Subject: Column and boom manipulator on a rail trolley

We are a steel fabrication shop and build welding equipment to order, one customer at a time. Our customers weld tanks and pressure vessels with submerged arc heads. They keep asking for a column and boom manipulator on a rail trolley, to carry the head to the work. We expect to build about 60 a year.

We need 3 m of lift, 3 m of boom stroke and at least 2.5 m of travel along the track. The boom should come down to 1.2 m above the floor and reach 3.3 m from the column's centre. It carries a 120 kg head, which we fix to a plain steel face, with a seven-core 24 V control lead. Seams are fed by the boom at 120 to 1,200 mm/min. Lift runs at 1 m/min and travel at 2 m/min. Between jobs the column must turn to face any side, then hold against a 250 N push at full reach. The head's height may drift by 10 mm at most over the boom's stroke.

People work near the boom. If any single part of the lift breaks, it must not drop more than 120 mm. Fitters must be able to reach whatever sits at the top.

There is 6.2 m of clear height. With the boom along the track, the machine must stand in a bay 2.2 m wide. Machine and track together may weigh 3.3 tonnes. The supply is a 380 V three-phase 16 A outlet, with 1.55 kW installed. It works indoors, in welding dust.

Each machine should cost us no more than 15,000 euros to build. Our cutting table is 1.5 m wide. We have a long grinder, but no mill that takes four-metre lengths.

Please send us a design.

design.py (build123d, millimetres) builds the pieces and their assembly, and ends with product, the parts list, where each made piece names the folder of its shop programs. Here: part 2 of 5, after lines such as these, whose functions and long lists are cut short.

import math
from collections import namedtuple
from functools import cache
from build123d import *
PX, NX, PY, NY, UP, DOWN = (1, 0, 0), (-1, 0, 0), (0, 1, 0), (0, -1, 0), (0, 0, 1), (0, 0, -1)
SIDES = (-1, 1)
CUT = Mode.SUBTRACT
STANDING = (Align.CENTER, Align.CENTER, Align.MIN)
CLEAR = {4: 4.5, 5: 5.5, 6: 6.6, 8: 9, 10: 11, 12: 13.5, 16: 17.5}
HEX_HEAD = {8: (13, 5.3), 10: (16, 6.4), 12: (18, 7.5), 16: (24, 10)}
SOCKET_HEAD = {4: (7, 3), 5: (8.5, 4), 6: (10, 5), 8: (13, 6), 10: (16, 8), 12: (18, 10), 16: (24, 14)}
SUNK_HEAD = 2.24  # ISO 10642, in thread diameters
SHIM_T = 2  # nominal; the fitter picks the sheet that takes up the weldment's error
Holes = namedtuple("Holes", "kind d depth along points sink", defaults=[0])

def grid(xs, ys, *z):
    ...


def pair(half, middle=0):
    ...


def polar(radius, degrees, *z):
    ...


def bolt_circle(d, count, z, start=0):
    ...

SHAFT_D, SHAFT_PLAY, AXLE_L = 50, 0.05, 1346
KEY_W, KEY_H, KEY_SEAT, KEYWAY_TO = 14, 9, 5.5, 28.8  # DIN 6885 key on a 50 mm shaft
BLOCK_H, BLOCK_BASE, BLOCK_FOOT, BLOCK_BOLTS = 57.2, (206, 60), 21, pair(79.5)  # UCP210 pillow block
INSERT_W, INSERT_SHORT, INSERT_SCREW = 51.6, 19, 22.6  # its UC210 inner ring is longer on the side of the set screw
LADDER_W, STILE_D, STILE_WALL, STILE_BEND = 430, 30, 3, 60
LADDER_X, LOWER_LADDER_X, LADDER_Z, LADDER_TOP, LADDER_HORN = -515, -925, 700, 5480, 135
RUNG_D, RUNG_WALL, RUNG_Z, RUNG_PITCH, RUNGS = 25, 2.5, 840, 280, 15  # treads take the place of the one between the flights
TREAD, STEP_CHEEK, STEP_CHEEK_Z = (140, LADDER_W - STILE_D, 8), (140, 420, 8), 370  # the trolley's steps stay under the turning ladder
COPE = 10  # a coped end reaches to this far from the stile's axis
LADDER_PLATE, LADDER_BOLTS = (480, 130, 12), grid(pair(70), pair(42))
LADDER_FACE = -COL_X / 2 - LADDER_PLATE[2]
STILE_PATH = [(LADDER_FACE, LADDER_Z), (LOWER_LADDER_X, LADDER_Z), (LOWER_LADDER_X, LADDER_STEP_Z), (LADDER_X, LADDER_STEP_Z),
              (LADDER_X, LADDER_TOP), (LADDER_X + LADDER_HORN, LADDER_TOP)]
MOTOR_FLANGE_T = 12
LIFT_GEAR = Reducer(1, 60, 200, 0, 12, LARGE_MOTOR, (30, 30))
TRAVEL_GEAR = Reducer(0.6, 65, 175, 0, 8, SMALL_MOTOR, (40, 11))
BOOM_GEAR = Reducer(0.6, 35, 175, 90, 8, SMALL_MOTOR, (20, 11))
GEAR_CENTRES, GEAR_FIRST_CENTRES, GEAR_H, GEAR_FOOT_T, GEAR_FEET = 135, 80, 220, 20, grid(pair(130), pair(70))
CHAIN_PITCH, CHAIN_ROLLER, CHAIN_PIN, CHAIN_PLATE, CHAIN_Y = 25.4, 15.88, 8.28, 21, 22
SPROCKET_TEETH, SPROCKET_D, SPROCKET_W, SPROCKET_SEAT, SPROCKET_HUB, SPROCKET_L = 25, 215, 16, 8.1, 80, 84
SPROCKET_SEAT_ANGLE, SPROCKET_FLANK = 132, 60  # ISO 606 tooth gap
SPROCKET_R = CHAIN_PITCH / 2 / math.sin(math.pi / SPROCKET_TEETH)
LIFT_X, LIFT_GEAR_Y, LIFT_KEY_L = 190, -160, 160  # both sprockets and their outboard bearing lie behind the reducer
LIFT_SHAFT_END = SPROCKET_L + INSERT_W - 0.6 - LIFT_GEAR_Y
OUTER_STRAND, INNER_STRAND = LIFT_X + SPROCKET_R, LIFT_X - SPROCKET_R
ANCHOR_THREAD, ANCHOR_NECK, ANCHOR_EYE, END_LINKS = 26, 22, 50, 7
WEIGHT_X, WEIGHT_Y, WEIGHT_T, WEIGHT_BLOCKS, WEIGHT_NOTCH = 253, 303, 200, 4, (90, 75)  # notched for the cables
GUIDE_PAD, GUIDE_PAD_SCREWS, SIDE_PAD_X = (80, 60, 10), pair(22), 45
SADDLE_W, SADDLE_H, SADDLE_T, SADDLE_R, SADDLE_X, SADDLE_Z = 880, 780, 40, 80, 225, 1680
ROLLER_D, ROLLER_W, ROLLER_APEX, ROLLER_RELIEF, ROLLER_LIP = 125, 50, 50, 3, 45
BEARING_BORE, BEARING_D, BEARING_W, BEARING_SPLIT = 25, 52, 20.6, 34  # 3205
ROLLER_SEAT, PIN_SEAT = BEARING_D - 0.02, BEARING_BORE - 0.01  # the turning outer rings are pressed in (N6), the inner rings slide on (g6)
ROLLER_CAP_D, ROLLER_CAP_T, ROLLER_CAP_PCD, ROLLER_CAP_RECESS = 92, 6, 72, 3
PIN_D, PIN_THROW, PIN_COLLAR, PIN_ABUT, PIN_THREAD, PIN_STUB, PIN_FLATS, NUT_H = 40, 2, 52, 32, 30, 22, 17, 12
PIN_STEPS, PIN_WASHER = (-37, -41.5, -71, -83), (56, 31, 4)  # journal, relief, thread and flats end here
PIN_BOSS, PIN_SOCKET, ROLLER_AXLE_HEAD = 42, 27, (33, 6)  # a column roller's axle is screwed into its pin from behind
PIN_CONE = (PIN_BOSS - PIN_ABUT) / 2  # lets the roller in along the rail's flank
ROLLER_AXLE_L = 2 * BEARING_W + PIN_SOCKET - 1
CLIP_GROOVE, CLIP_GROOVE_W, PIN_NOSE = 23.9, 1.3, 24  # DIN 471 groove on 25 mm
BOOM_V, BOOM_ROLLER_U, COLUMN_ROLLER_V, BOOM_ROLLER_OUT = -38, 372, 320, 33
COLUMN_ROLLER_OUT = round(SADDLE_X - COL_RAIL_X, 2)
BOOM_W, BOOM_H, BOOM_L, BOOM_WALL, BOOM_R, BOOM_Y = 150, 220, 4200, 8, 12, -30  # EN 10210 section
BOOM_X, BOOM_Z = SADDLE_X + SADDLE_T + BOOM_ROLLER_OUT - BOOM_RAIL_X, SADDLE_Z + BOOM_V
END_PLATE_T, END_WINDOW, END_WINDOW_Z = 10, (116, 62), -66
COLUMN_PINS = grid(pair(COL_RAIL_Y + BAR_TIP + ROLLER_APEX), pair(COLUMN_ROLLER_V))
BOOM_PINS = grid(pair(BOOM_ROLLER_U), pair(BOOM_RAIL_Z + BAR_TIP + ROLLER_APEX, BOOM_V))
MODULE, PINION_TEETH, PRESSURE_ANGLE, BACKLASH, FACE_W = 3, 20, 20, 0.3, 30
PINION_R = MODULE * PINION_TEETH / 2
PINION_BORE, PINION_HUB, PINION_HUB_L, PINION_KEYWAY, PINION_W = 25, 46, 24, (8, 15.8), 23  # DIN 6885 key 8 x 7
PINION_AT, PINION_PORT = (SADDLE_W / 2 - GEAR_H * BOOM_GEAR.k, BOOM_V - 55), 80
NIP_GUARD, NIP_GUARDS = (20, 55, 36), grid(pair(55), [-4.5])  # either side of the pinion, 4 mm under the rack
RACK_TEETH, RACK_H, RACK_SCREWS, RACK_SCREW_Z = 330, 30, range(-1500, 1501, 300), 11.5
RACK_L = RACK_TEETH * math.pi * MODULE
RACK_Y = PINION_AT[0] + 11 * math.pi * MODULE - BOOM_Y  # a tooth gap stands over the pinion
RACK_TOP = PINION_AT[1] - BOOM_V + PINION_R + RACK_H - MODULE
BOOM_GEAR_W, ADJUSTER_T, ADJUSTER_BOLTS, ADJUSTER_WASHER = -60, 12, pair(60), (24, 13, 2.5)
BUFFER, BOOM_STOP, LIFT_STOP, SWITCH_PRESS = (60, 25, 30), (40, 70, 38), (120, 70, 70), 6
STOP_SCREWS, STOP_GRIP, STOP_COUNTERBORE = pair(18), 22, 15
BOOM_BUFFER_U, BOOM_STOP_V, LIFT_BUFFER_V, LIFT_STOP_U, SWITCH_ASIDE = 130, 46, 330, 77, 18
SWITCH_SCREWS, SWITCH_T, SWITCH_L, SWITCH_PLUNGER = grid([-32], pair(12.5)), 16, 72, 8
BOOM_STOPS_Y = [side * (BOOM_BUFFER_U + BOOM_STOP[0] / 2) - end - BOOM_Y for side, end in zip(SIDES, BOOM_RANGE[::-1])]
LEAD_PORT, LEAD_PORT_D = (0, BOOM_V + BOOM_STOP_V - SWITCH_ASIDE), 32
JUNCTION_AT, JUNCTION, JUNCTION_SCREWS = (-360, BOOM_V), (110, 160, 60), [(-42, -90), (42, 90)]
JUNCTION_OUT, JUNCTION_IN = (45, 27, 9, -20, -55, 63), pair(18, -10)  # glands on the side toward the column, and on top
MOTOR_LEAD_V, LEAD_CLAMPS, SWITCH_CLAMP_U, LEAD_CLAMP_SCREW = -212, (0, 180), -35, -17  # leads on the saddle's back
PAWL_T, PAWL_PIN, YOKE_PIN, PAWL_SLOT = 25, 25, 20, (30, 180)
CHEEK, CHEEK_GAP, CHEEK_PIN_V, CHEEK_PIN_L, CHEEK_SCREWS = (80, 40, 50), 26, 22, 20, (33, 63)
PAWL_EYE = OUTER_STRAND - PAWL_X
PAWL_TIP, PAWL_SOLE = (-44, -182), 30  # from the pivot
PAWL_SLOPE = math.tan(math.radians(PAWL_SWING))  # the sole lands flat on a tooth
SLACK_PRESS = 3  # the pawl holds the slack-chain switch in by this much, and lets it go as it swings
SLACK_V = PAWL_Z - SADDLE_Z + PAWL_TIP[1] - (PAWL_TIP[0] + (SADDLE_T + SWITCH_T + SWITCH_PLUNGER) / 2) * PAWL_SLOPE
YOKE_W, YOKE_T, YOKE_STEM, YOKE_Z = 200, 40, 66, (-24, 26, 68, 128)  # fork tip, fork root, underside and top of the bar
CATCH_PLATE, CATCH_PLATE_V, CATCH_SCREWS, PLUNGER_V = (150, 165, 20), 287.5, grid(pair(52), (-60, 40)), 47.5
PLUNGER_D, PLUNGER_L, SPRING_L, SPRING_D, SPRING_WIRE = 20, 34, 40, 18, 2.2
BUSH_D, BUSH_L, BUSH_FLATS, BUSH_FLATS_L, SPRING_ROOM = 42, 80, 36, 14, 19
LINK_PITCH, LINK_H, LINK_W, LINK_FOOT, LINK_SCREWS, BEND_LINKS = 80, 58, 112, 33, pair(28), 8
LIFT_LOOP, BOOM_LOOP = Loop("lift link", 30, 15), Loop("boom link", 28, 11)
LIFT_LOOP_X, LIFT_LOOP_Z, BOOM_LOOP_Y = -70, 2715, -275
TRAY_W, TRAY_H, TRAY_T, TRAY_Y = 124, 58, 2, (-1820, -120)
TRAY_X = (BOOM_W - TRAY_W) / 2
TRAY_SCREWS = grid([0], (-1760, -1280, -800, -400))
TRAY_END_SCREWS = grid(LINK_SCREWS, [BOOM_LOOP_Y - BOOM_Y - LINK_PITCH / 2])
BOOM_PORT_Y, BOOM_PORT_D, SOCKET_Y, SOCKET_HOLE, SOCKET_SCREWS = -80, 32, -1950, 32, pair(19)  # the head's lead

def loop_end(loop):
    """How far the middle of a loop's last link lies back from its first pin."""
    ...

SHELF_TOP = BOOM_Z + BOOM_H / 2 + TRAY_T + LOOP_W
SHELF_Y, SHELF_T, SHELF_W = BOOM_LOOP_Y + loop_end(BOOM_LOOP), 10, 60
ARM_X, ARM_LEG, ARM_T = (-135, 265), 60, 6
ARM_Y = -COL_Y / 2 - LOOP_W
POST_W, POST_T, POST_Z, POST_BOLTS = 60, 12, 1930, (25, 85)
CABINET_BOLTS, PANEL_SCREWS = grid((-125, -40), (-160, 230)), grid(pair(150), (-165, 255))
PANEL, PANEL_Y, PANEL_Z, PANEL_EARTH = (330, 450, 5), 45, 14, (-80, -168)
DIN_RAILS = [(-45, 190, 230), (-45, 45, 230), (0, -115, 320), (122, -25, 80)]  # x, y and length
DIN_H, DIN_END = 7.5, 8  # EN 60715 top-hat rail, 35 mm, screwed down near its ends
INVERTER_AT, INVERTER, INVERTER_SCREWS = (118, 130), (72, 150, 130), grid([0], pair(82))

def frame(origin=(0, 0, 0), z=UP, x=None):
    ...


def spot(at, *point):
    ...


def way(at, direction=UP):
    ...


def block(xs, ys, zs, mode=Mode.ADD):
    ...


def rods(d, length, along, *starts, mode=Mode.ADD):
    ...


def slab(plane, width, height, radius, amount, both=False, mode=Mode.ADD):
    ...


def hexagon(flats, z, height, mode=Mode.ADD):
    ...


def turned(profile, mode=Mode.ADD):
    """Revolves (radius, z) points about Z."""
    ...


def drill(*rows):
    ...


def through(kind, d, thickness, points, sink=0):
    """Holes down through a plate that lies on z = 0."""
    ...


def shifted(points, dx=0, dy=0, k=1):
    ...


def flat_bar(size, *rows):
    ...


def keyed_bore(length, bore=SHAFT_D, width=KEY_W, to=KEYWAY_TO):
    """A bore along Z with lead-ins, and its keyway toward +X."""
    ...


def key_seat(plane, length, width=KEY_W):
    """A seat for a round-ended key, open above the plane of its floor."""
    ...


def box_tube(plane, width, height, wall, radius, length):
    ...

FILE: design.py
@cache
def make_block_shim():
    return flat_bar((*BLOCK_BASE, SHIM_T), through("plain", CLEAR[16], SHIM_T, grid(BLOCK_BOLTS, [0])))


@cache
def make_ladder_stile():
    with BuildPart() as stile:
        with BuildLine() as path:
            FilletPolyline(*STILE_PATH, radius=STILE_BEND)
        with BuildSketch(Plane((*STILE_PATH[0], 0), z_dir=NX)):
            Circle(STILE_D / 2)
            Circle(STILE_D / 2 - STILE_WALL, mode=CUT)
        sweep(path=path.wire())
    return stile.part


STAY_L = LADDER_FACE - LADDER_X
RUNG_HOLES = [Holes("plain", STILE_D, RUNG_D, PX, [(-RUNG_D / 2, 0, z) for z in (0, LADDER_W)])]
STAY_HOLES = [Holes("plain", STILE_D, RUNG_D, PX, [(-RUNG_D / 2, 0, 0)])]


@cache
def make_ladder_rung():
    with BuildPart() as rung:
        with BuildSketch(Plane.XY.offset(COPE)):
            Circle(RUNG_D / 2)
            Circle(RUNG_D / 2 - RUNG_WALL, mode=CUT)
        extrude(amount=LADDER_W - 2 * COPE)
        drill(*RUNG_HOLES)
    return rung.part


@cache
def make_ladder_stay():
    with BuildPart() as stay:
        rods(RUNG_D, STAY_L - COPE, UP, (0, 0, COPE))
        drill(*STAY_HOLES)
    return stay.part


LADDER_PLATE_HOLES = [through("plain", CLEAR[8], LADDER_PLATE[2], LADDER_BOLTS)]


@cache
def make_ladder_plate():
    return flat_bar(LADDER_PLATE, *LADDER_PLATE_HOLES)


@cache
def make_ladder_tread():
    return flat_bar(TREAD)


@cache
def make_step_cheek():
    with BuildPart() as cheek:
        slab(Plane.XY, *STEP_CHEEK[:2], 15, STEP_CHEEK[2])
    return cheek.part


# ================================================================ Lift
def sprocket_gap():
    """The tooth gap on +X, counter-clockwise: tip, seat's edge, root, seat's edge, tip."""
    roller, toward, tip_r = Vector(SPROCKET_R, 0), Vector(polar(1, 180 - SPROCKET_SEAT_ANGLE / 2)), SPROCKET_D / 2
    edge, centre = roller + toward * SPROCKET_SEAT, roller + toward * (SPROCKET_SEAT + SPROCKET_FLANK)
    tip = math.degrees(math.atan2(centre.Y, centre.X)
                       - math.acos((centre.length**2 + tip_r**2 - SPROCKET_FLANK**2) / (2 * centre.length * tip_r)))
    return [polar(tip_r, -tip), (edge.X, -edge.Y), (SPROCKET_R - SPROCKET_SEAT, 0), (edge.X, edge.Y), polar(tip_r, tip)]


def sprocket_side(end, face, inward):
    """From the end of the hub to the bevelled tips of the teeth."""
    hub, r = SPROCKET_HUB / 2, SPROCKET_D / 2
    return [(hub - 9, end), (hub, end + 9 * inward), (hub, face), (r - 8, face), (r, face + 2 * inward)]


SPROCKET_SHORT_SIDE = sprocket_side(0, CHAIN_Y - SPROCKET_W / 2, 1)
SPROCKET_LONG_SIDE = sprocket_side(SPROCKET_L, CHAIN_Y + SPROCKET_W / 2, -1)


@cache
def make_sprocket():
    gap = sprocket_gap()
    with BuildSketch() as one_gap:
        with BuildLine():
            RadiusArc(gap[0], gap[1], -SPROCKET_FLANK)
            ThreePointArc(*gap[1:4])
            RadiusArc(gap[3], gap[4], -SPROCKET_FLANK)
            Polyline(gap[4], (gap[4][0] + 4, gap[4][1] + 1), (gap[0][0] + 4, gap[0][1] - 1), gap[0])
        make_face()
    with BuildPart() as sprocket:
        turned([(0, 0), *SPROCKET_SHORT_SIDE, *SPROCKET_LONG_SIDE[::-1], (0, SPROCKET_L)])
        with BuildSketch():
            with PolarLocations(0, SPROCKET_TEETH):
                add(one_gap.sketch)
        extrude(amount=SPROCKET_L, mode=CUT)
        keyed_bore(SPROCKET_L)
    return sprocket.part


def roller_chain(pins, first_roller=0):
    """Links through the pins in XY, an outer link first."""
    with BuildPart() as chain:
        for first, inside, thickness in ((0, 12.5, 3), (1, 8.5, 4)):
            with BuildSketch(Plane.XY.offset(inside), Plane.XY.offset(-inside - thickness)):
                for a, b in zip(pins[first::2], pins[first + 1::2]):
                    with Locations(a, b):
                        Circle(CHAIN_PLATE / 2 - 0.3 * (1 - first))
                    with Locations(((a[0] + b[0]) / 2, (a[1] + b[1]) / 2)):
                        Rectangle(CHAIN_PITCH, 15, rotation=math.degrees(math.atan2(b[1] - a[1], b[0] - a[0])))
            extrude(amount=thickness)
        rods(CHAIN_ROLLER, 17, UP, *[(*p, -8.5) for p in pins[first_roller:]])
        rods(CHAIN_PIN, 36, UP, *[(*p, -18) for p in pins])
    return chain.part


WRAP_PINS = [polar(SPROCKET_R, k * 360 / SPROCKET_TEETH) for k in range(SPROCKET_TEETH // 2 + 1)]


@cache
def make_chain_wrap():
    return roller_chain(WRAP_PINS)


@cache
def make_chain_end():
    return roller_chain([(0, k * CHAIN_PITCH) for k in range(END_LINKS + 1)], first_roller=1)


@cache
def make_chain_anchor():
    with BuildPart() as anchor:
        rods(16, ANCHOR_THREAD + ANCHOR_NECK, UP, (0, 0, -ANCHOR_THREAD))
        block(pair(11), pair(12.3), (ANCHOR_NECK, ANCHOR_EYE))
        rods(22, 24.6, PY, (0, -12.3, ANCHOR_EYE))
        rods(CHAIN_PIN + 0.1, 26, PY, (0, -13, ANCHOR_EYE), mode=CUT)
    return anchor.part


PAD_SEATS = [frame((x, y, WEIGHT_T / 2), out, UP) for x, y, out in (
    (WEIGHT_X / 2, 0, PX), (-WEIGHT_X / 2, 0, NX), (SIDE_PAD_X, WEIGHT_Y / 2, PY), (SIDE_PAD_X, -WEIGHT_Y / 2, NY))]
WEIGHT_END_HOLES = [*[Holes("blind", 6, 19, way(seat, DOWN), [spot(seat, x, 0, 0) for x in GUIDE_PAD_SCREWS]) for seat in PAD_SEATS],
                    Holes("blind", 16, 40, DOWN, grid([INNER_STRAND], pair(CHAIN_Y), WEIGHT_T))]


def weight_block(*rows):
    with BuildPart() as weight:
        with BuildSketch() as outline:
            Rectangle(WEIGHT_X, WEIGHT_Y)
            with Locations(*grid([-WEIGHT_X / 2], pair(WEIGHT_Y / 2))):
                Rectangle(2 * WEIGHT_NOTCH[0], 2 * WEIGHT_NOTCH[1], mode=CUT)
            fillet(outline.vertices(), 12)
        extrude(amount=WEIGHT_T)
        drill(*rows)
    return weight.part


@cache
def make_weight_block():
    return weight_block()


@cache
def make_weight_end():
    return weight_block(*WEIGHT_END_HOLES)


PAD_SCREW_SUNK = 1.5  # the heads lie this far under the sliding face
GUIDE_PAD_HOLES = [through("plain", CLEAR[6], GUIDE_PAD[2], grid(GUIDE_PAD_SCREWS, [0]), 6 * SUNK_HEAD + 2 * PAD_SCREW_SUNK)]


@cache
def make_guide_pad():
    return flat_bar(GUIDE_PAD, *GUIDE_PAD_HOLES)


@cache
def make_pad_shim():
    return flat_bar((*GUIDE_PAD[:2], SHIM_T), through("plain", CLEAR[6], SHIM_T, grid(GUIDE_PAD_SCREWS, [0])))


# ================================================================ Saddle
SWITCH_SEATS = [*[frame((side * BOOM_BUFFER_U, LEAD_PORT[1], SADDLE_T), UP, (side, 0, 0)) for side in SIDES],
                *[frame((LIFT_STOP_U - SWITCH_ASIDE, side * LIFT_BUFFER_V, 0), DOWN, (0, side, 0)) for side in SIDES],
                frame((0, SLACK_V + SLACK_PRESS - SWITCH_PRESS, 0), DOWN, PY)]
SWITCH_HOLES = [Holes("blind", 4, 11, way(seat, DOWN), [spot(seat, *p, 0) for p in SWITCH_SCREWS]) for seat in SWITCH_SEATS]
CHEEK_TAPS = Holes("blind", 16, 34, NY, [(side * (CHEEK_GAP / 2 + u), SADDLE_H / 2, SADDLE_T / 2) for side in SIDES for u in CHEEK_SCREWS])
CATCH_TAPS = Holes("blind", 10, 20, DOWN, [(*p, SADDLE_T) for p in shifted(CATCH_SCREWS, dy=CATCH_PLATE_V)])
ADJUSTER_TAPS = Holes("blind", 12, 26, NX, [(SADDLE_W / 2, PINION_AT[1] + v, SADDLE_T / 2) for v in ADJUSTER_BOLTS])
POST_TAPS = Holes("blind", 10, 22, UP, [(SHELF_Y, POST_Z + z - SADDLE_Z, 0) for z in POST_BOLTS])
JUNCTION_TAPS = Holes("blind", 5, 12, UP, [(*p, 0) for p in shifted(JUNCTION_SCREWS, *JUNCTION_AT)])
MOTOR_CLAMP_SEATS = [Pos(u, MOTOR_LEAD_V, 0) for u in LEAD_CLAMPS]
SWITCH_CLAMP_SEATS = [Pos(SWITCH_CLAMP_U, BOOM_V + JUNCTION_OUT[gland], 0) * Rot(0, 0, turn) for gland, turn in ((0, 180), (3, 0))]
LEAD_TAPS = Holes("blind", 5, 12, UP, [spot(seat, 0, LEAD_CLAMP_SCREW, 0) for seat in MOTOR_CLAMP_SEATS + SWITCH_CLAMP_SEATS])
PIN_BORES = [Holes("reamed", PIN_D, SADDLE_T, UP, [(*p, 0) for p in COLUMN_PINS], PIN_D + 2),
             through("reamed", PIN_D, SADDLE_T, BOOM_PINS, PIN_D + 2)]
TOOLING_HOLES = through("plain", CLEAR[6], SADDLE_T,
                        grid(pair(52), [CATCH_PLATE_V]) + grid((-250, 400), [20]))  # hold it on the mill
SADDLE_PLATE_HOLES = [*PIN_BORES, through("plain", LEAD_PORT_D, SADDLE_T, [LEAD_PORT]), CHEEK_TAPS,
                      CATCH_TAPS, ADJUSTER_TAPS, POST_TAPS, JUNCTION_TAPS,
                      LEAD_TAPS, *SWITCH_HOLES]


@cache
def make_saddle_plate():
    with BuildPart() as saddle:
        with BuildSketch():
            RectangleRounded(SADDLE_W, SADDLE_H, SADDLE_R)
            with Locations((0, SADDLE_H / 2)):
                RectangleRounded(PAWL_SLOT[0], 2 * PAWL_SLOT[1], 10, mode=CUT)
            with Locations(PINION_AT):
                Circle(PINION_PORT / 2, mode=CUT)
        extrude(amount=SADDLE_T)
        drill(TOOLING_HOLES, *SADDLE_PLATE_HOLES)
    return saddle.part


@cache
def make_buffer():
    return flat_bar(BUFFER)


@cache
def make_nip_guard():
    return flat_bar(NIP_GUARD)


ROLLER_HOLES = [Holes("blind", 6, 12, DOWN, bolt_circle(ROLLER_CAP_PCD, 3, ROLLER_W / 2))]
ROLLER_BORE = [(ROLLER_SEAT / 2 + 1, ROLLER_W / 2), (ROLLER_SEAT / 2, ROLLER_W / 2 - 1),
               (ROLLER_SEAT / 2, -BEARING_W), (ROLLER_LIP / 2, -BEARING_W),
               (ROLLER_LIP / 2, -ROLLER_W / 2)]


@cache
def make_roller():
    r, half, relief = ROLLER_D / 2, ROLLER_W / 2, ROLLER_RELIEF / 2
    flank = [(r - 1.5, -half), (r, 1.5 - half), (r, ROLLER_APEX - r), (ROLLER_APEX + relief, -relief), (ROLLER_APEX - 2, -relief)]
    with BuildPart() as roller:
        turned([*flank, *[(x, -z) for x, z in flank[::-1]], *ROLLER_BORE])
        drill(*ROLLER_HOLES)
    return roller.part


ROLLER_CAP_HOLES = [through("plain", CLEAR[6], ROLLER_CAP_T, bolt_circle(ROLLER_CAP_PCD, 3, 0), 6 * SUNK_HEAD)]
CAP_SPIGOT, CAP_SPIGOT_L = BEARING_D - 0.2, ROLLER_W / 2 - BEARING_W - 0.2


@cache
def make_roller_cap():
    r, spigot = ROLLER_CAP_D / 2, CAP_SPIGOT / 2
    with BuildPart() as cap:
        turned([(0, ROLLER_CAP_RECESS), (ROLLER_LIP / 2, ROLLER_CAP_RECESS), (ROLLER_LIP / 2, -CAP_SPIGOT_L), (spigot - 0.5, -CAP_SPIGOT_L),
                (spigot, 0.5 - CAP_SPIGOT_L), (spigot, 0), (r, 0), (r, ROLLER_CAP_T - 2), (r - 2, ROLLER_CAP_T), (0, ROLLER_CAP_T)])
        drill(*ROLLER_CAP_HOLES)
    return cap.part


def pin_stud():
    """The end of a roller pin that passes through the saddle, from its tip to the collar."""
    journal, relief, thread, tip = PIN_STEPS
    r, m, stub = (PIN_D - 0.04) / 2, PIN_THREAD / 2, PIN_STUB / 2
    return [(stub - 1, tip), (stub, tip + 1), (stub, thread), (m - 1.5, thread), (m, thread + 1.5), (m, relief), (m - 1.5, relief),
            (m - 1.5, journal), (r - 1, journal), (r, journal + 1), (r, 0), (PIN_COLLAR / 2, 0)]


def pin_shoulder(out):
    """Where a roller's bearings begin, and where the collar under them ends."""
    return out - BEARING_W, out - ROLLER_W / 2 - 2


def pin_seat():
    """The eccentric end of a boom roller's pin, from its nose to the collar."""
    r, nose, (abut, collar) = PIN_SEAT / 2, BOOM_ROLLER_OUT + PIN_NOSE, pin_shoulder(BOOM_ROLLER_OUT)
    return [(r - 1, nose), (r, nose - 1), (r, abut), (PIN_ABUT / 2, abut), (PIN_ABUT / 2, collar)]


def pin_boss():
    """The eccentric end of a column roller's pin, from its face to the collar."""
    abut, collar = pin_shoulder(COLUMN_ROLLER_OUT)
    return [(PIN_ABUT / 2, abut), (PIN_BOSS / 2, abut - PIN_CONE), (PIN_BOSS / 2, collar)]


def roller_pin(eccentric, collar):
    with BuildPart() as pin:
        turned([(0, PIN_STEPS[3]), *pin_stud(), (PIN_COLLAR / 2, collar), (0, collar)])
        with Locations((PIN_THROW, 0, 0)):
            add(eccentric)
        for side in SIDES:  # spanner flats to set the preload
            block(pair(PIN_STUB), (side * PIN_FLATS / 2, side * PIN_STUB), (PIN_STEPS[3], PIN_STEPS[2] - 2), CUT)
    return pin.part


SOCKET_FLOOR = COLUMN_ROLLER_OUT - BEARING_W - PIN_SOCKET
COLUMN_PIN_HOLES = [Holes("blind", 10, 19, DOWN, [(PIN_THROW, 0, SOCKET_FLOOR)])]
SOCKET_BORE = [(BEARING_BORE / 2 + 0.5, SOCKET_FLOOR + PIN_SOCKET), (BEARING_BORE / 2, SOCKET_FLOOR + PIN_SOCKET - 0.5),
               (BEARING_BORE / 2, SOCKET_FLOOR)]


@cache
def make_column_roller_pin():
    boss = pin_boss()
    with BuildPart() as eccentric:
        turned([(0, boss[0][1]), *boss, (0, boss[-1][1])])
    blank = roller_pin(eccentric.part, boss[-1][1])
    with BuildPart() as socket:
        turned([(0, boss[0][1]), *SOCKET_BORE, (0, SOCKET_FLOOR)])
    with BuildPart() as pin:
        add(blank)
        with Locations((PIN_THROW, 0, 0)):
            add(socket.part, mode=CUT)
        drill(*COLUMN_PIN_HOLES)
    return pin.part


@cache
def make_boom_roller_pin():
    seat, groove = pin_seat(), BOOM_ROLLER_OUT + BEARING_W
    with BuildPart() as eccentric:
        turned([(0, seat[0][1]), *seat, (0, seat[-1][1])])
        turned([(CLIP_GROOVE / 2, groove), (PIN_ABUT, groove), (PIN_ABUT, groove + CLIP_GROOVE_W),
                (CLIP_GROOVE / 2, groove + CLIP_GROOVE_W)], CUT)
    return roller_pin(eccentric.part, seat[-1][1])


ROLLER_AXLE_PROFILE = [(PIN_SEAT / 2 - 1, -ROLLER_AXLE_L), (PIN_SEAT / 2, 1 - ROLLER_AXLE_L), (PIN_SEAT / 2, 0),
                       (ROLLER_AXLE_HEAD[0] / 2, 0), (ROLLER_AXLE_HEAD[0] / 2, ROLLER_AXLE_HEAD[1])]
ROLLER_AXLE_HOLES = [Holes("plain", CLEAR[10], ROLLER_AXLE_L + ROLLER_AXLE_HEAD[1], DOWN, [(0, 0, ROLLER_AXLE_HEAD[1])], 10 * SUNK_HEAD)]


@cache
def make_roller_axle():
    # Its head clamps the bearings and takes the pawl's thrust
    with BuildPart() as axle:
        turned([(0, -ROLLER_AXLE_L), *ROLLER_AXLE_PROFILE, (0, ROLLER_AXLE_HEAD[1])])
        drill(*ROLLER_AXLE_HOLES)
    return axle.part


PAWL_HOLES = [through("reamed", PAWL_PIN, PAWL_T, [(0, 0)]), through("reamed", YOKE_PIN, PAWL_T, [(PAWL_EYE, 0)])]


@cache
def make_pawl():
    # The leg hangs in the saddle's slot
    heel, eye_end, (x, z) = SADDLE_T / 2, PAWL_EYE + YOKE_T / 2, PAWL_TIP
    with BuildPart() as pawl:
        with BuildSketch() as outline:
            Polygon((eye_end, 22), (-22, 22), (-22, -150), (x, z + 6), (x, z), (x + PAWL_SOLE, z + PAWL_SOLE * PAWL_SLOPE),
                    (heel, -110), (heel, -24), (eye_end, -20), align=None)
            fillet([v for v in outline.vertices() if v.Y > z + 10 and v.X < eye_end - 1], 8)
        extrude(amount=PAWL_T)
        drill(*PAWL_HOLES)
    return pawl.part


CHEEK_PIN_HOLE = Holes("reamed", PAWL_PIN, CHEEK_PIN_L - 0.5, PX, [(0, 0, CHEEK_PIN_V)])
CHEEK_PILOT = CHEEK_PIN_HOLE._replace(kind="plain", d=PAWL_PIN - 0.25, depth=CHEEK_PIN_L + 0.3)
PAWL_CHEEK_HOLES = [through("plain", CLEAR[16], CHEEK[2], grid(CHEEK_SCREWS, [0]))]


@cache
def make_pawl_cheek():
    with BuildPart() as cheek:
        block((0, CHEEK[0]), pair(CHEEK[1] / 2), (0, CHEEK[2]))
        drill(CHEEK_PILOT, CHEEK_PIN_HOLE, *PAWL_CHEEK_HOLES)
    return cheek.part


PIVOT_PLAY, PAWL_PIN_L = 0.2, CHEEK_GAP + 2 * CHEEK_PIN_L  # the pawl swings freely as it comes from the quench


@cache
def make_pawl_pin():
    with BuildPart() as pin:
        rods(PAWL_PIN - PIVOT_PLAY, PAWL_PIN_L, UP)
        chamfer(pin.edges().filter_by(GeomType.CIRCLE), 1)
    return pin.part


YOKE_PIN_HEAD, YOKE_PIN_L, YOKE_GROOVE = (28, 5), YOKE_STEM + 7, (19, YOKE_STEM + 1.5, 1.3)  # DIN 471 groove on 20 mm


@cache
def make_yoke_pin():
    r, (groove_d, groove_z, groove_w) = (YOKE_PIN - PIVOT_PLAY) / 2, YOKE_GROOVE
    with BuildPart() as pin:
        turned([(0, 0), (r, 0), (r, groove_z), (groove_d / 2, groove_z), (groove_d / 2, groove_z + groove_w), (r, groove_z + groove_w),
                (r, YOKE_PIN_L - 1), (r - 1, YOKE_PIN_L), (0, YOKE_PIN_L)])
        rods(*YOKE_PIN_HEAD, DOWN)
    return pin.part


CHAIN_YOKE_HOLES = [Holes("reamed", YOKE_PIN, YOKE_STEM, PX, [(-YOKE_STEM / 2, 0, YOKE_T / 2)]),
                    Holes("blind", 16, 40, NY, grid(pair(CHAIN_Y), [YOKE_Z[3]], YOKE_T / 2))]


@cache
def make_chain_yoke():
    tip, root, under, top = YOKE_Z
    fork, stem = PAWL_T / 2 + 1.2, YOKE_STEM / 2
    with BuildPart() as yoke:
        with BuildSketch():
            Polygon((0, root), (fork, root), (fork, tip), (stem, tip), (stem, under - 15),
                    (stem + 15, under), (YOKE_W / 2, under), (YOKE_W / 2, top),
                    (0, top), align=None)
            mirror(about=Plane.YZ)
        extrude(amount=YOKE_T)
        drill(*CHAIN_YOKE_HOLES)
    return yoke.part


CATCH_PLATE_HOLES = [through("plain", CLEAR[10], CATCH_PLATE[2], CATCH_SCREWS, 10 * SUNK_HEAD),
                     through("tapped", 30, CATCH_PLATE[2], [(0, PLUNGER_V)])]


@cache
def make_catch_plate():
    return flat_bar(CATCH_PLATE, *CATCH_PLATE_HOLES)


BUSH_NOSE, BUSH_RELIEF = 1, 4  # the nose stays behind the plate's face
BUSH_OUTSIDE = [(13.5, BUSH_NOSE), (15, BUSH_NOSE + 1.5), (15, CATCH_PLATE[2]), (BUSH_D / 2, CATCH_PLATE[2])]


@cache
def make_plunger_bush():
    bore, floor, shoulder = PLUNGER_D / 2, PLUNGER_L + SPRING_L, CATCH_PLATE[2]
    with BuildPart() as bush:
        turned([(0, floor), (SPRING_ROOM / 2, floor), (SPRING_ROOM / 2, PLUNGER_L + 2), (bore, PLUNGER_L + 2), (bore, BUSH_NOSE + 0.5),
                (bore + 0.5, BUSH_NOSE), *BUSH_OUTSIDE, (BUSH_D / 2, BUSH_L - 2), (BUSH_D / 2 - 2, BUSH_L), (0, BUSH_L)])
        turned([(13.5, shoulder - BUSH_RELIEF), (16, shoulder - BUSH_RELIEF), (16, shoulder), (13.5, shoulder)], CUT)
        for side in SIDES:
            block(pair(BUSH_D), (side * BUSH_FLATS / 2, side * BUSH_D), (BUSH_L - BUSH_FLATS_L, BUSH_L), CUT)
    return bush.part


PLUNGER_NOSE = [(3, 0), ((PLUNGER_D - PIVOT_PLAY) / 2, 4)]


@cache
def make_plunger():
    with BuildPart() as plunger:
        turned([(0, 0), *PLUNGER_NOSE, (PLUNGER_NOSE[1][0], PLUNGER_L), (0, PLUNGER_L)])
    return plunger.part


@cache
def make_catch_spring():
    return ring_of(SPRING_D, SPRING_D - 2 * SPRING_WIRE, SPRING_L)


ADJUSTER_PLATE_HOLES = [through("tapped", 8, ADJUSTER_T, shifted(GEAR_FEET, k=BOOM_GEAR.k))]


@cache
def make_adjuster_plate():
    with BuildPart() as plate:
        block(pair(95), (-58, SADDLE_T - BOOM_GEAR_W), (0, ADJUSTER_T))
        with BuildSketch():  # the slots set the pinion's mesh
            with Locations(*grid(ADJUSTER_BOLTS, [SADDLE_T / 2 - BOOM_GEAR_W])):
                SlotOverall(20, CLEAR[12])
        extrude(amount=ADJUSTER_T, mode=CUT)
        drill(*ADJUSTER_PLATE_HOLES)
    return plate.part


@cache
def make_boom_stop():
    height = BOOM_STOP[2]
    bores = through("plain", CLEAR[8], height, grid([0], STOP_SCREWS))
    return flat_bar(BOOM_STOP, bores, bores._replace(d=STOP_COUNTERBORE, depth=height - STOP_GRIP))


@cache
def make_lift_stop():
    return flat_bar(LIFT_STOP)


CHAIN_ARM_HOLES = [Holes("tapped", 6, ARM_T, UP,
                         [(LIFT_LOOP_X + x, SHELF_TOP - LIFT_LOOP_Z - loop_end(LIFT_LOOP), 0) for x in LINK_SCREWS])]


@cache
def make_chain_arm():
    with BuildPart() as arm:
        with BuildSketch(Plane.YZ.offset(ARM_X[0])):
            Polygon((0, 0), (ARM_LEG, 0), (ARM_LEG, ARM_T), (ARM_T, ARM_T), (ARM_T, ARM_LEG), (0, ARM_LEG), align=None)
        extrude(amount=ARM_X[1] - ARM_X[0])
        drill(*CHAIN_ARM_HOLES)
    return arm.part


CHAIN_SHELF_HOLES = [through("tapped", 6, SHELF_T, [(BOOM_X + TRAY_X + x - ARM_X[1], 0) for x in LINK_SCREWS])]


@cache
def make_chain_shelf():
    half, arm, end = SHELF_W / 2, ARM_Y + ARM_LEG - SHELF_Y, BOOM_X + BOOM_W / 2 - ARM_X[1]
    with BuildPart() as shelf:
        with BuildSketch():
            Polygon((-SHELF_W, arm), (0, arm), (0, -half - 30), (30, -half), (end, -half), (end, half), (-SHELF_W, half), align=None)
        extrude(amount=SHELF_T)
        drill(*CHAIN_SHELF_HOLES)
    return shelf.part


POST_L = SHELF_TOP - SHELF_T - POST_Z
ARM_POST_HOLES = [through("plain", CLEAR[10], POST_T, [(z - POST_L / 2, 0) for z in POST_BOLTS])]


@cache
def make_arm_post():
    return flat_bar((POST_L, POST_W, POST_T), *ARM_POST_HOLES)

# ================================================================ Boom
BOOM_TUBE_HOLES = [
    Holes("tapped", 8, BOOM_WALL, PX, [(-BOOM_W / 2, RACK_Y + y, RACK_TOP - RACK_SCREW_Z) for y in RACK_SCREWS]),
    Holes("tapped", 8, BOOM_WALL, PX, [(-BOOM_W / 2, y, BOOM_STOP_V + z) for y in BOOM_STOPS_Y for z in STOP_SCREWS]),
    Holes("tapped", 6, BOOM_WALL, DOWN, [(*p, BOOM_H / 2) for p in shifted(TRAY_SCREWS, TRAY_X)]),
    Holes("tapped", 6, BOOM_WALL, DOWN, [(*p, BOOM_H / 2) for p in shifted(TRAY_END_SCREWS, TRAY_X)]),
    Holes("tapped", 4, BOOM_WALL, PX, [(-BOOM_W / 2, SOCKET_Y + y, z) for y, z in grid(SOCKET_SCREWS, SOCKET_SCREWS)]),
    Holes("plain", SOCKET_HOLE, BOOM_WALL, PX, [(-BOOM_W / 2, SOCKET_Y, 0)]),
    Holes("plain", BOOM_PORT_D, BOOM_WALL, DOWN, [(TRAY_X, BOOM_PORT_Y, BOOM_H / 2)]),
]


@cache
def make_boom_tube():
    with BuildPart() as tube:
        box_tube(Plane.XZ.offset(-BOOM_L / 2), BOOM_W, BOOM_H, BOOM_WALL, BOOM_R, BOOM_L)
        drill(*BOOM_TUBE_HOLES)
    return tube.part


@cache
def make_boom_end_plate():
    with BuildPart() as plate:
        with BuildSketch():
            RectangleRounded(BOOM_W, BOOM_H, BOOM_R)
            with Locations((0, END_WINDOW_Z)):
                RectangleRounded(*END_WINDOW, 4, mode=CUT)
        extrude(amount=END_PLATE_T)
    return plate.part


RACK_HOLES = [Holes("plain", CLEAR[8], FACE_W, PY, grid(RACK_SCREWS, [-FACE_W / 2], RACK_SCREW_Z), 8 * SUNK_HEAD)]


@cache
def make_rack():
    pitch, slope = math.pi * MODULE, math.tan(math.radians(PRESSURE_ANGLE))
    root, mouth = pitch / 4 - 1.25 * MODULE * slope, pitch / 4 + MODULE * slope
    end, floor = RACK_L / 2, RACK_H - 2.25 * MODULE
    tooth = [(-root, floor), (-mouth, RACK_H), (mouth - pitch, RACK_H), (root - pitch, floor)]
    with BuildPart() as rack:
        with BuildSketch(Plane.XZ):
            Polygon((-end, floor), (-end, 0), (end, 0), (end, floor),
                    *[p for k in range(RACK_TEETH) for p in shifted(tooth, end - k * pitch)], align=None)
        extrude(amount=FACE_W / 2, both=True)
        drill(*RACK_HOLES)
    return rack.part


PINION_HOLES = [Holes("tapped", 6, (PINION_HUB - PINION_BORE + 1) / 2, NY, [(0, PINION_HUB / 2, PINION_HUB_L / 2)])]


@cache
def make_pinion():
    alpha = math.radians(PRESSURE_ANGLE)
    base, root, tip = PINION_R * math.cos(alpha), PINION_R - 1.25 * MODULE, PINION_R + MODULE

    def half_tooth(r):
        roll = math.acos(min(base / r, 1))
        return math.degrees((math.pi * MODULE / 2 - BACKLASH) / 2 / PINION_R + math.tan(alpha) - alpha - math.tan(roll) + roll)

    radii = [base + (tip - base) * (k / 5) ** 1.5 for k in range(6)]
    with BuildSketch() as tooth:
        with BuildLine():
            lower, upper = ([polar(r, side * half_tooth(r)) for r in radii] for side in SIDES)
            Spline(*lower)
            ThreePointArc(lower[-1], (tip, 0), upper[-1])
            Spline(*upper[::-1])
            Polyline(upper[0], polar(root - 1, half_tooth(base)), polar(root - 1, -half_tooth(base)), lower[0])
        make_face()
    with BuildPart() as pinion:
        rods(PINION_HUB, PINION_HUB_L, UP)
        with BuildSketch(Plane.XY.offset(PINION_HUB_L)):
            Circle(root)
            with PolarLocations(0, PINION_TEETH):
                add(tooth.sketch)
        extrude(amount=FACE_W)
        keyed_bore(PINION_HUB_L + FACE_W, PINION_BORE, *PINION_KEYWAY)
        drill(*PINION_HOLES)
    return pinion.part


@cache
def make_chain_tray():
    with BuildPart() as tray:
        with BuildSketch(Plane.XZ.offset(-TRAY_Y[1])):
            with Locations((0, TRAY_H)):
                RectangleRounded(TRAY_W, 2 * TRAY_H, 2 * TRAY_T)
                RectangleRounded(TRAY_W - 2 * TRAY_T, 2 * (TRAY_H - TRAY_T), TRAY_T, mode=CUT)
                Rectangle(TRAY_W, TRAY_H, align=(Align.CENTER, Align.MIN), mode=CUT)
        extrude(amount=TRAY_Y[1] - TRAY_Y[0])
        drill(through("plain", CLEAR[6], TRAY_T, TRAY_SCREWS + TRAY_END_SCREWS))
    return tray.part


MOUNTING_PLATE_HOLES = [through("tapped", 5, PANEL[2], [(u, y) for x, y, length in DIN_RAILS for u in pair(length / 2 - DIN_END, x)]),
                        through("tapped", 5, PANEL[2], shifted(INVERTER_SCREWS, *INVERTER_AT)),
                        through("tapped", 5, PANEL[2], [PANEL_EARTH])]


@cache
def make_mounting_plate():
    with BuildPart() as plate:
        slab(Plane((0, PANEL_Y, 0)), PANEL[0], PANEL[1], 5, PANEL[2])
        drill(through("plain", CLEAR[6], PANEL[2], PANEL_SCREWS), *MOUNTING_PLATE_HOLES)
    return plate.part


# ================================================================ Bought drives
# The output lies along Y and the foot is down; worm teeth are not drawn
INPUT_BEARING = (18, 12)  # depth under the motor and width


def first_stage(gear):
    """X along the main worm, the motor toward -Y."""
    return Pos(-gear.reach, 0, -GEAR_CENTRES * gear.k) * Rot(gear.turn, 0, 0)


def motor_face(gear):
    return first_stage(gear) * frame((0, -80 * gear.k - 45, GEAR_FIRST_CENTRES * gear.k), NY, UP)


def motor_taps(gear):
    face, motor = motor_face(gear), gear.motor
    return Holes("tapped", motor.bolt, MOTOR_FLANGE_T + 2, way(face, DOWN), [spot(face, *p) for p in bolt_circle(motor.pcd, 4, 0, 45)])


@cache
def make_reducer_case(gear):
    k, motor, stage, face = gear.k, gear.motor, first_stage(gear), motor_face(gear)
    foot, worm_z, bell = (GEAR_FOOT_T - GEAR_H) * k, -GEAR_CENTRES * k, 80 * k + 45
    with BuildPart() as case:
        with BuildSketch(Plane.XZ) as housing:
            Polygon((-118 * k, foot), (118 * k, foot), (135 * k, -60 * k), (135 * k, 135 * k),
                    (-135 * k, 135 * k), (-135 * k, -60 * k), align=None)
            fillet(housing.vertices().group_by(Axis.Y)[-1], 70 * k)
        extrude(amount=55 * k, both=True)
        slab(Plane.XY.offset(foot), 296 * k, 168 * k, 12 * k, -GEAR_FOOT_T * k)
        with BuildSketch(Plane.XZ) as cover:  # cushion-shaped side covers
            with BuildLine():
                for turn in range(0, 360, 90):
                    ThreePointArc(polar(141 * k, turn - 45), polar(116 * k, turn), polar(141 * k, turn + 45))
            make_face()
            fillet(cover.vertices(), 20 * k)
        extrude(amount=67 * k, both=True)
        rods(164 * k, 142 * k, PY, (0, -71 * k, 0))
        rods(gear.journal + 40 * k, 150 * k, PY, (0, -75 * k, 0))
        corners = grid(pair(84 * k), pair(84 * k))
        rods(18 * k, 148 * k, PY, *[(x, -74 * k, z) for x, z in corners])
        for side in SIDES:
            rods(10 * k, 6 * k, (0, -side, 0), *[(x, side * 74 * k, z) for x, z in corners], mode=CUT)
        with Locations(*[(x * k, 0, foot) for x in range(-80, 81, 32)]):  # cooling ribs
            Box(8 * k, 132 * k, 72 * k, align=STANDING)
        with Locations(*[(0, 0, z * k) for z in range(-55, 66, 30)]):
            Box(286 * k, 96 * k, 7 * k)
        block(pair(143 * k), pair(4 * k), (-55 * k, 65 * k))
        rods(92 * k, gear.reach + 148 * k, PX, (-gear.reach, 0, worm_z))  # worm barrel; its end cap has four ears and a boss
        ears = grid(pair(37 * k), pair(37 * k, worm_z))
        rods(26 * k, 12 * k, NX, *[(148 * k, y, z) for y, z in ears])
        rods(12 * k, 7 * k, PX, *[(148 * k, y, z) for y, z in ears])
        rods(50 * k, 14 * k, PX, (148 * k, 0, worm_z))
        with BuildSketch(*[Plane.XZ.offset(y) for y in pair(50 * k)]):  # webs between foot and housing
            Polygon((-146 * k, foot), (146 * k, foot), (120 * k, foot + 34 * k), (-120 * k, foot + 34 * k), align=None)
        extrude(amount=4 * k, both=True)
        slab(Plane(stage * frame((0, 0, 19 * k), PX, PY)), 160 * k, 198 * k, 36 * k, 46 * k, both=True)
        rods(120 * k, 10 * k, NX, (-gear.reach - 46 * k, 0, worm_z))
        with Locations(face * Pos(0, 0, -45 - 25 * k)):  # motor bell
            Cone(38 * k, motor.spigot / 2, 31 + 25 * k, align=STANDING)
        rods(motor.flange, MOTOR_FLANGE_T + 2, way(face, DOWN), face.position)
        if gear is not TRAVEL_GEAR:
            rods(gear.journal, 22 * k, NY, (0, -75 * k, 0))  # cap over the idle end of the shaft
        if gear is LIFT_GEAR:
            rods(38, 6, UP, (48, 0, 134))  # oil filler, lifting eye and the pad for the rating plate
            with BuildSketch(Plane((48, 0, 140))):
                RegularPolygon(16, 6)
            extrude(amount=10)
            rods(24, 8, UP, (0, 0, 135))
            with Locations(frame((0, 0, 160), PY)):
                Torus(18, 5)
            slab(Plane((-46, 0, 134)), 44, 76, 3, 5)
        rods(232 * k, 72 * k, PY, (0, -36 * k, 0), mode=CUT)  # oil rooms and bearing bores
        rods(gear.journal + 0.1, 200 * k, PY, (0, -80 * k if gear is TRAVEL_GEAR else -66 * k, 0), mode=CUT)
        rods(70 * k, 180 * k, PX, (-90 * k, 0, worm_z), mode=CUT)
        rods(35 * k + 0.1, gear.reach + 170 * k, PX, (-gear.reach - 40 * k, 0, worm_z), mode=CUT)
        rods(136 * k, 56 * k, PX, (-gear.reach - 28 * k, 0, worm_z), mode=CUT)
        rods(motor.shaft + 16.1, bell + 65 * k, way(face, DOWN), face.position, mode=CUT)
        rods(motor.shaft + 32.1, INPUT_BEARING[1] + 0.1, way(face, DOWN), spot(face, 0, 0, 0.05 - INPUT_BEARING[0]), mode=CUT)
        rods(motor.spigot, 4, way(face, DOWN), face.position, mode=CUT)
        drill(motor_taps(gear), Holes("plain", CLEAR[gear.bolt], GEAR_FOOT_T * k, DOWN, [(*p, foot) for p in shifted(GEAR_FEET, k=k)]))
    return case.part


def worm_wheel(gear, start, end):
    rods(218 * gear.k, 44 * gear.k, PY, (0, -22 * gear.k, 0))
    rods(gear.journal + 20, 72 * gear.k - 0.2, PY, (0, 0.1 - 36 * gear.k, 0))
    rods(gear.journal, end - start, PY, (0, start, 0))


LIFT_OUTPUT_HOLES = [Holes("blind", 16, 32, NY, [(0, LIFT_SHAFT_END, 0)])]
TRAVEL_OUTPUT_HOLES = [Holes("tapped", 6, 9, PX, [(-TRAVEL_GEAR.journal / 2, 53, 0)])]


@cache
def make_lift_output():
    with BuildPart() as shaft:
        worm_wheel(LIFT_GEAR, -65, -SPROCKET_L - LIFT_GEAR_Y)
        rods(SHAFT_D - SHAFT_PLAY, LIFT_SHAFT_END, PY)
        chamfer(shaft.edges().sort_by(Axis.Y)[-1], 1)
        key_seat(Plane((SHAFT_D / 2 - KEY_SEAT, -LIFT_GEAR_Y, 0), x_dir=PY, z_dir=PX), LIFT_KEY_L)
        drill(*LIFT_OUTPUT_HOLES)
    return shaft.part


@cache
def make_travel_output():
    with BuildPart() as shaft:
        worm_wheel(TRAVEL_GEAR, -60, 60)
        rods(SHAFT_D, 120, PY, (0, -60, 0), mode=CUT)
        block(pair(KEY_W / 2), pair(60), (-KEYWAY_TO, 0), CUT)
        drill(*TRAVEL_OUTPUT_HOLES)
    return shaft.part


PINION_SEAT, PINION_KEY = PINION_W - BOOM_GEAR_W, (45, 8, 7)
PINION_KEY_AT = frame((PINION_BORE / 2 - 4, PINION_SEAT + 26, 0), PX, PY)


@cache
def make_boom_output():
    with BuildPart() as shaft:
        worm_wheel(BOOM_GEAR, -39, PINION_SEAT)
        rods(PINION_BORE - SHAFT_PLAY, PINION_SEAT + 52, PY)
        chamfer(shaft.edges().sort_by(Axis.Y)[-1], 1)
        key_seat(Plane(PINION_KEY_AT), *PINION_KEY[:2])
    return shaft.part


@cache
def make_reducer_worm(gear):
    k = gear.k
    with BuildPart() as worm:
        rods(35 * k, gear.reach + 170 * k - 0.2, PX, (0.1 - 40 * k, 0, 0))
        rods(124 * k, 30 * k, PX, (-15 * k, 0, 0))  # wheel of the first stage
        rods(50 * k, 120 * k, PX, (gear.reach - 60 * k, 0, 0))
    return worm.part


@cache
def make_reducer_input(gear):
    k, motor = gear.k, gear.motor
    sleeve, middle = motor.shaft / 2 + 8, -80 * k - 45
    with BuildPart() as worm:
        turned([(0, -5), (sleeve, -5), (sleeve, middle + 42 * k), (17 * k, middle + 42 * k),
                (17 * k, middle - 42 * k), (sleeve, middle - 42 * k),
                (sleeve, middle - 65 * k + 0.1), (0, middle - 65 * k + 0.1)])
        rods(motor.shaft + 32, INPUT_BEARING[1], DOWN, (0, 0, -INPUT_BEARING[0]))
        rods(motor.shaft, motor.shaft_l + 2, DOWN, mode=CUT)
        block((0, motor.shaft / 2 + 2.8), pair(motor.shaft / 6), (-motor.shaft_l, 0), CUT)
    return worm.part


# Motors stand on their flange at z = 0, with the terminal box toward +X
MOTOR_NECK, MOTOR_COWL, TERMINAL_BOX = 52, 105, (42, 84, 84)


def motor_terminals(motor):
    """The mouths of the two glands on the terminal box, which point along +Y."""
    middle = (MOTOR_NECK + motor.length - MOTOR_COWL) / 2
    return [(motor.d / 2 + 16, TERMINAL_BOX[1] / 2 + 16, z) for z in pair(18, middle)]


@cache
def make_motor_frame(motor):
    r, end, shield = motor.d / 2, motor.length, motor.length - MOTOR_COWL
    neck, middle = motor.pcd / 2 - 16, (MOTOR_NECK + shield) / 2
    with BuildPart() as shell:
        turned([(0, -3), (motor.spigot / 2 - 0.02, -3), (motor.spigot / 2 - 0.02, 0),
                (motor.flange / 2, 0), (motor.flange / 2, MOTOR_FLANGE_T),
                (neck, MOTOR_FLANGE_T), (neck, MOTOR_NECK - 4), (r - 11, MOTOR_NECK), (r - 11, shield),
                (r, shield), (r, end - 22), (r - 13, end), (0, end)])
        with Locations((0, 0, MOTOR_NECK)), PolarLocations(r - 7, 24):  # cooling fins
            Box(12, 3, shield - MOTOR_NECK, align=STANDING)
        slab(Plane((r - 18, 0, middle), x_dir=PY, z_dir=PX), *TERMINAL_BOX[1:], 8, TERMINAL_BOX[0] + 8)
        slab(Plane((r + TERMINAL_BOX[0] - 10, 0, middle), x_dir=PY, z_dir=PX), TERMINAL_BOX[1] + 6, TERMINAL_BOX[2] + 6, 10, 10)
        rods(22, 18, NY, *motor_terminals(motor))
        rods(2 * r - 34, shield - MOTOR_NECK - 14, UP, (0, 0, MOTOR_NECK + 4), mode=CUT)
        rods(2 * neck - 14, MOTOR_NECK - 10, UP, (0, 0, 14), mode=CUT)
        turned([(0, shield + 2), (r - 2, shield + 2), (r - 2, end - 23), (r - 14, end - 2), (0, end - 2)], CUT)
        rods(motor.shaft + 1.1, shield + 6, UP, (0, 0, -3), mode=CUT)
        with Locations(*[(x, y, end) for x, y in grid(range(-42, 43, 14), range(-42, 43, 14)) if math.hypot(x, y) < r - 24]):  # fan grille
            Box(10, 10, 6, mode=CUT)
        drill(through("plain", CLEAR[motor.bolt], MOTOR_FLANGE_T, bolt_circle(motor.pcd, 4, 0, 45)))
    return shell.part


@cache
def make_motor_stator(motor):
    r, bore, z0, z1 = motor.d / 2 - 17, motor.d / 4, MOTOR_NECK + 6, motor.length - MOTOR_COWL - 12
    with BuildPart() as stator:
        turned([(bore, z0), (r - 5, z0), (r - 5, z0 + 14), (r, z0 + 14), (r, z1 - 14), (r - 5, z1 - 14), (r - 5, z1), (bore, z1)])
    return stator.part


@cache
def make_motor_rotor(motor):
    shield = motor.length - MOTOR_COWL
    with BuildPart() as rotor:
        rods(motor.shaft - 0.02, motor.shaft_l, DOWN)
        block((0, motor.shaft / 2 + 2.5), pair(motor.shaft / 6), (3 - motor.shaft_l, -7))  # key
        rods(motor.shaft + 1, motor.length - 14, UP)
        rods(motor.d / 2 - 1, shield - MOTOR_NECK - 46, UP, (0, 0, MOTOR_NECK + 20))
        rods(motor.d - 60, 7, UP, (0, 0, shield + 2.1))  # brake disc
        with Locations((0, 0, motor.length - 32)), PolarLocations(0, 3, angular_range=180):  # fan
            Box(motor.d - 32, 3, 22)
    return rotor.part


@cache
def make_motor_brake(motor):
    r, z = motor.d / 2, motor.length - MOTOR_COWL + 2
    with BuildPart() as brake:
        turned([(r - 28, z), (r - 16, z), (r - 16, z + 48), (motor.shaft, z + 48), (motor.shaft, z + 7.3), (r - 28, z + 7.3)])
    return brake.part


# ================================================================ Bought bearings, drag chains and fasteners
@cache
def make_pillow_block():
    with BuildPart() as housing:
        slab(Plane.XY, *BLOCK_BASE, 12, BLOCK_FOOT)
        with BuildSketch(Plane.XZ):
            with Locations((0, BLOCK_H)):
                Circle(56)
            Polygon((-60, BLOCK_FOOT), (60, BLOCK_FOOT), (54, BLOCK_H), (-54, BLOCK_H), align=None)
        extrude(amount=17, both=True)
        rods(64.1, 60, PY, (0, -30, BLOCK_H), mode=CUT)
        rods(78.1, 14.1, PY, (0, -7.05, BLOCK_H), mode=CUT)
        drill(through("plain", 18, BLOCK_FOOT, grid(BLOCK_BOLTS, [0])))
    return housing.part


INSERT_HOLES = [Holes("tapped", 6, 8, DOWN, [(0, INSERT_SCREW, BLOCK_H + 32)])]


@cache
def make_bearing_insert():
    with BuildPart() as insert:
        rods(64, INSERT_W, PY, (0, -INSERT_SHORT, BLOCK_H))
        rods(78, 14, PY, (0, -7, BLOCK_H))  # the row of balls
        rods(SHAFT_D, INSERT_W, PY, (0, -INSERT_SHORT, BLOCK_H), mode=CUT)
        drill(*INSERT_HOLES)
    return insert.part


def ring_of(outside, bore, height):
    with BuildPart() as ring:
        rods(outside, height, UP)
        rods(bore, height, UP, mode=CUT)
    return ring.part


BALL_ROWS_D, BALL_ROWS_Z = 44, 3  # both rows of balls as one rib


@cache
def make_bearing_inner():
    with BuildPart() as ring:
        rods(BEARING_SPLIT, BEARING_W, UP)
        rods(BALL_ROWS_D, BEARING_W - 2 * BALL_ROWS_Z, UP, (0, 0, BALL_ROWS_Z))
        rods(BEARING_BORE, BEARING_W, UP, mode=CUT)
    return ring.part


@cache
def make_bearing_outer():
    with BuildPart() as ring:
        rods(BEARING_D, BEARING_W, UP)
        rods(BEARING_SPLIT + 0.1, BEARING_W, UP, mode=CUT)
        rods(BALL_ROWS_D + 0.1, BEARING_W - 2 * BALL_ROWS_Z + 0.1, UP, (0, 0, BALL_ROWS_Z - 0.05), mode=CUT)
    return ring.part


@cache
def make_circlip(groove, width, thickness):
    with BuildPart() as clip:
        with BuildSketch():
            with Locations((-width / 4, 0)):  # tapers toward its two eyes
                Circle(groove / 2 + 0.75 * width)
            with Locations(*grid([groove / 2 + 1.6], pair(2.6))):
                Circle(2.2)
                Circle(1, mode=CUT)
            Circle(groove / 2, mode=CUT)
            Rectangle(groove, 1.2, align=(Align.MIN, Align.CENTER), mode=CUT)
        extrude(amount=thickness)
    return clip.part


@cache
def make_ladder_plug():
    # Its ribs are drawn squeezed to the tube's bore
    r, bore = STILE_D / 2, STILE_D / 2 - STILE_WALL
    with BuildPart() as plug:
        turned([(0, -14), (bore - 1, -14), (bore, -12), (bore, 0), (r, 0), (r, 2), (r - 2, 4), (0, 4)])
    return plug.part


@cache
def make_key(length, width=KEY_W, height=KEY_H):
    with BuildPart() as key:
        with BuildSketch():
            SlotOverall(length - 0.2, width)
        extrude(amount=height)
    return key.part


def link_cheeks():
    """Both cheeks of a drag chain link: pins at x = 0, eyes one pitch on, the width along Z."""
    r, outer = LINK_H / 2, LINK_W / 2
    for side in SIDES:
        out = (0, 0, side)
        rods(LINK_H, 4.8, out, (0, 0, side * (outer - 10)))
        rods(16, 11, out, (0, 0, side * (outer - 10)))
        block((0, 44), pair(r), (side * (outer - 10), side * (outer - 5.2)))
        block((36, 44), pair(r), (side * (outer - 10), side * outer))
        block((36, LINK_PITCH), pair(r), (side * (outer - 5), side * outer))
        rods(LINK_H, 5, out, (LINK_PITCH, 0, side * (outer - 5)))
        rods(16.3, 5, out, (LINK_PITCH, 0, side * (outer - 5)), mode=CUT)


@cache
def make_drag_link():
    with BuildPart() as link:
        link_cheeks()
        for side in SIDES:
            block((12, 44), (side * (LINK_H / 2 - 6), side * LINK_H / 2), pair(LINK_W / 2 - 10))
    return link.part


END_FLOOR = 10


@cache
def make_drag_end():
    with BuildPart() as link:
        link_cheeks()
        block((12, 50), (-LINK_FOOT, END_FLOOR - LINK_FOOT), pair(LINK_W / 2 - 10.2))
        block((12, 44), (-LINK_FOOT, END_FLOOR - LINK_FOOT), pair(LINK_W / 2 - 6))
        drill(Holes("plain", CLEAR[6], END_FLOOR, PY, [(LINK_PITCH / 2, -LINK_FOOT, z) for z in LINK_SCREWS]))
    return link.part


def shank(d, length):
    turned([(0, 0), (d / 2, 0), (d / 2, 0.6 - length), (d / 2 - 0.6, -length), (0, -length)])


def crowned_hexagon(flats, height):
    hexagon(flats, 0, height)
    edge = 0.1 * flats
    turned([(0, 0), (flats / 2, 0), (flats / 2 + edge, 0.6 * edge), (flats / 2 + edge, height - 0.6 * edge),
            (flats / 2, height), (0, height)], Mode.INTERSECT)


@cache
def make_hex_bolt(d, length):
    with BuildPart() as bolt:
        crowned_hexagon(*HEX_HEAD[d])
        shank(d, length)
    return bolt.part


@cache
def make_cap_screw(d, length):
    head, socket = SOCKET_HEAD[d]
    with BuildPart() as screw:
        rods(head, d, UP)
        hexagon(socket, 0.45 * d, d, CUT)
        shank(d, length)
    return screw.part


@cache
def make_sunk_screw(d, length):
    head = SUNK_HEAD * d / 2
    with BuildPart() as screw:
        turned([(0, 0), (head, 0), (0, -head)])
        shank(d, length)
        hexagon({6: 4, 8: 5, 10: 6}[d], 0, -0.4 * d, CUT)
    return screw.part


@cache
def make_button_screw(length):
    with BuildPart() as screw:
        turned([(0, 0), (5.25, 0), (5.25, 0.5), (4.5, 1.6), (2.4, 3.3), (0, 3.3)])
        shank(6, length)
        hexagon(4, 1, 3, CUT)
    return screw.part


@cache
def make_set_screw():
    with BuildPart() as screw:
        shank(6, 8)
        hexagon(3, 0, -3, CUT)
    return screw.part
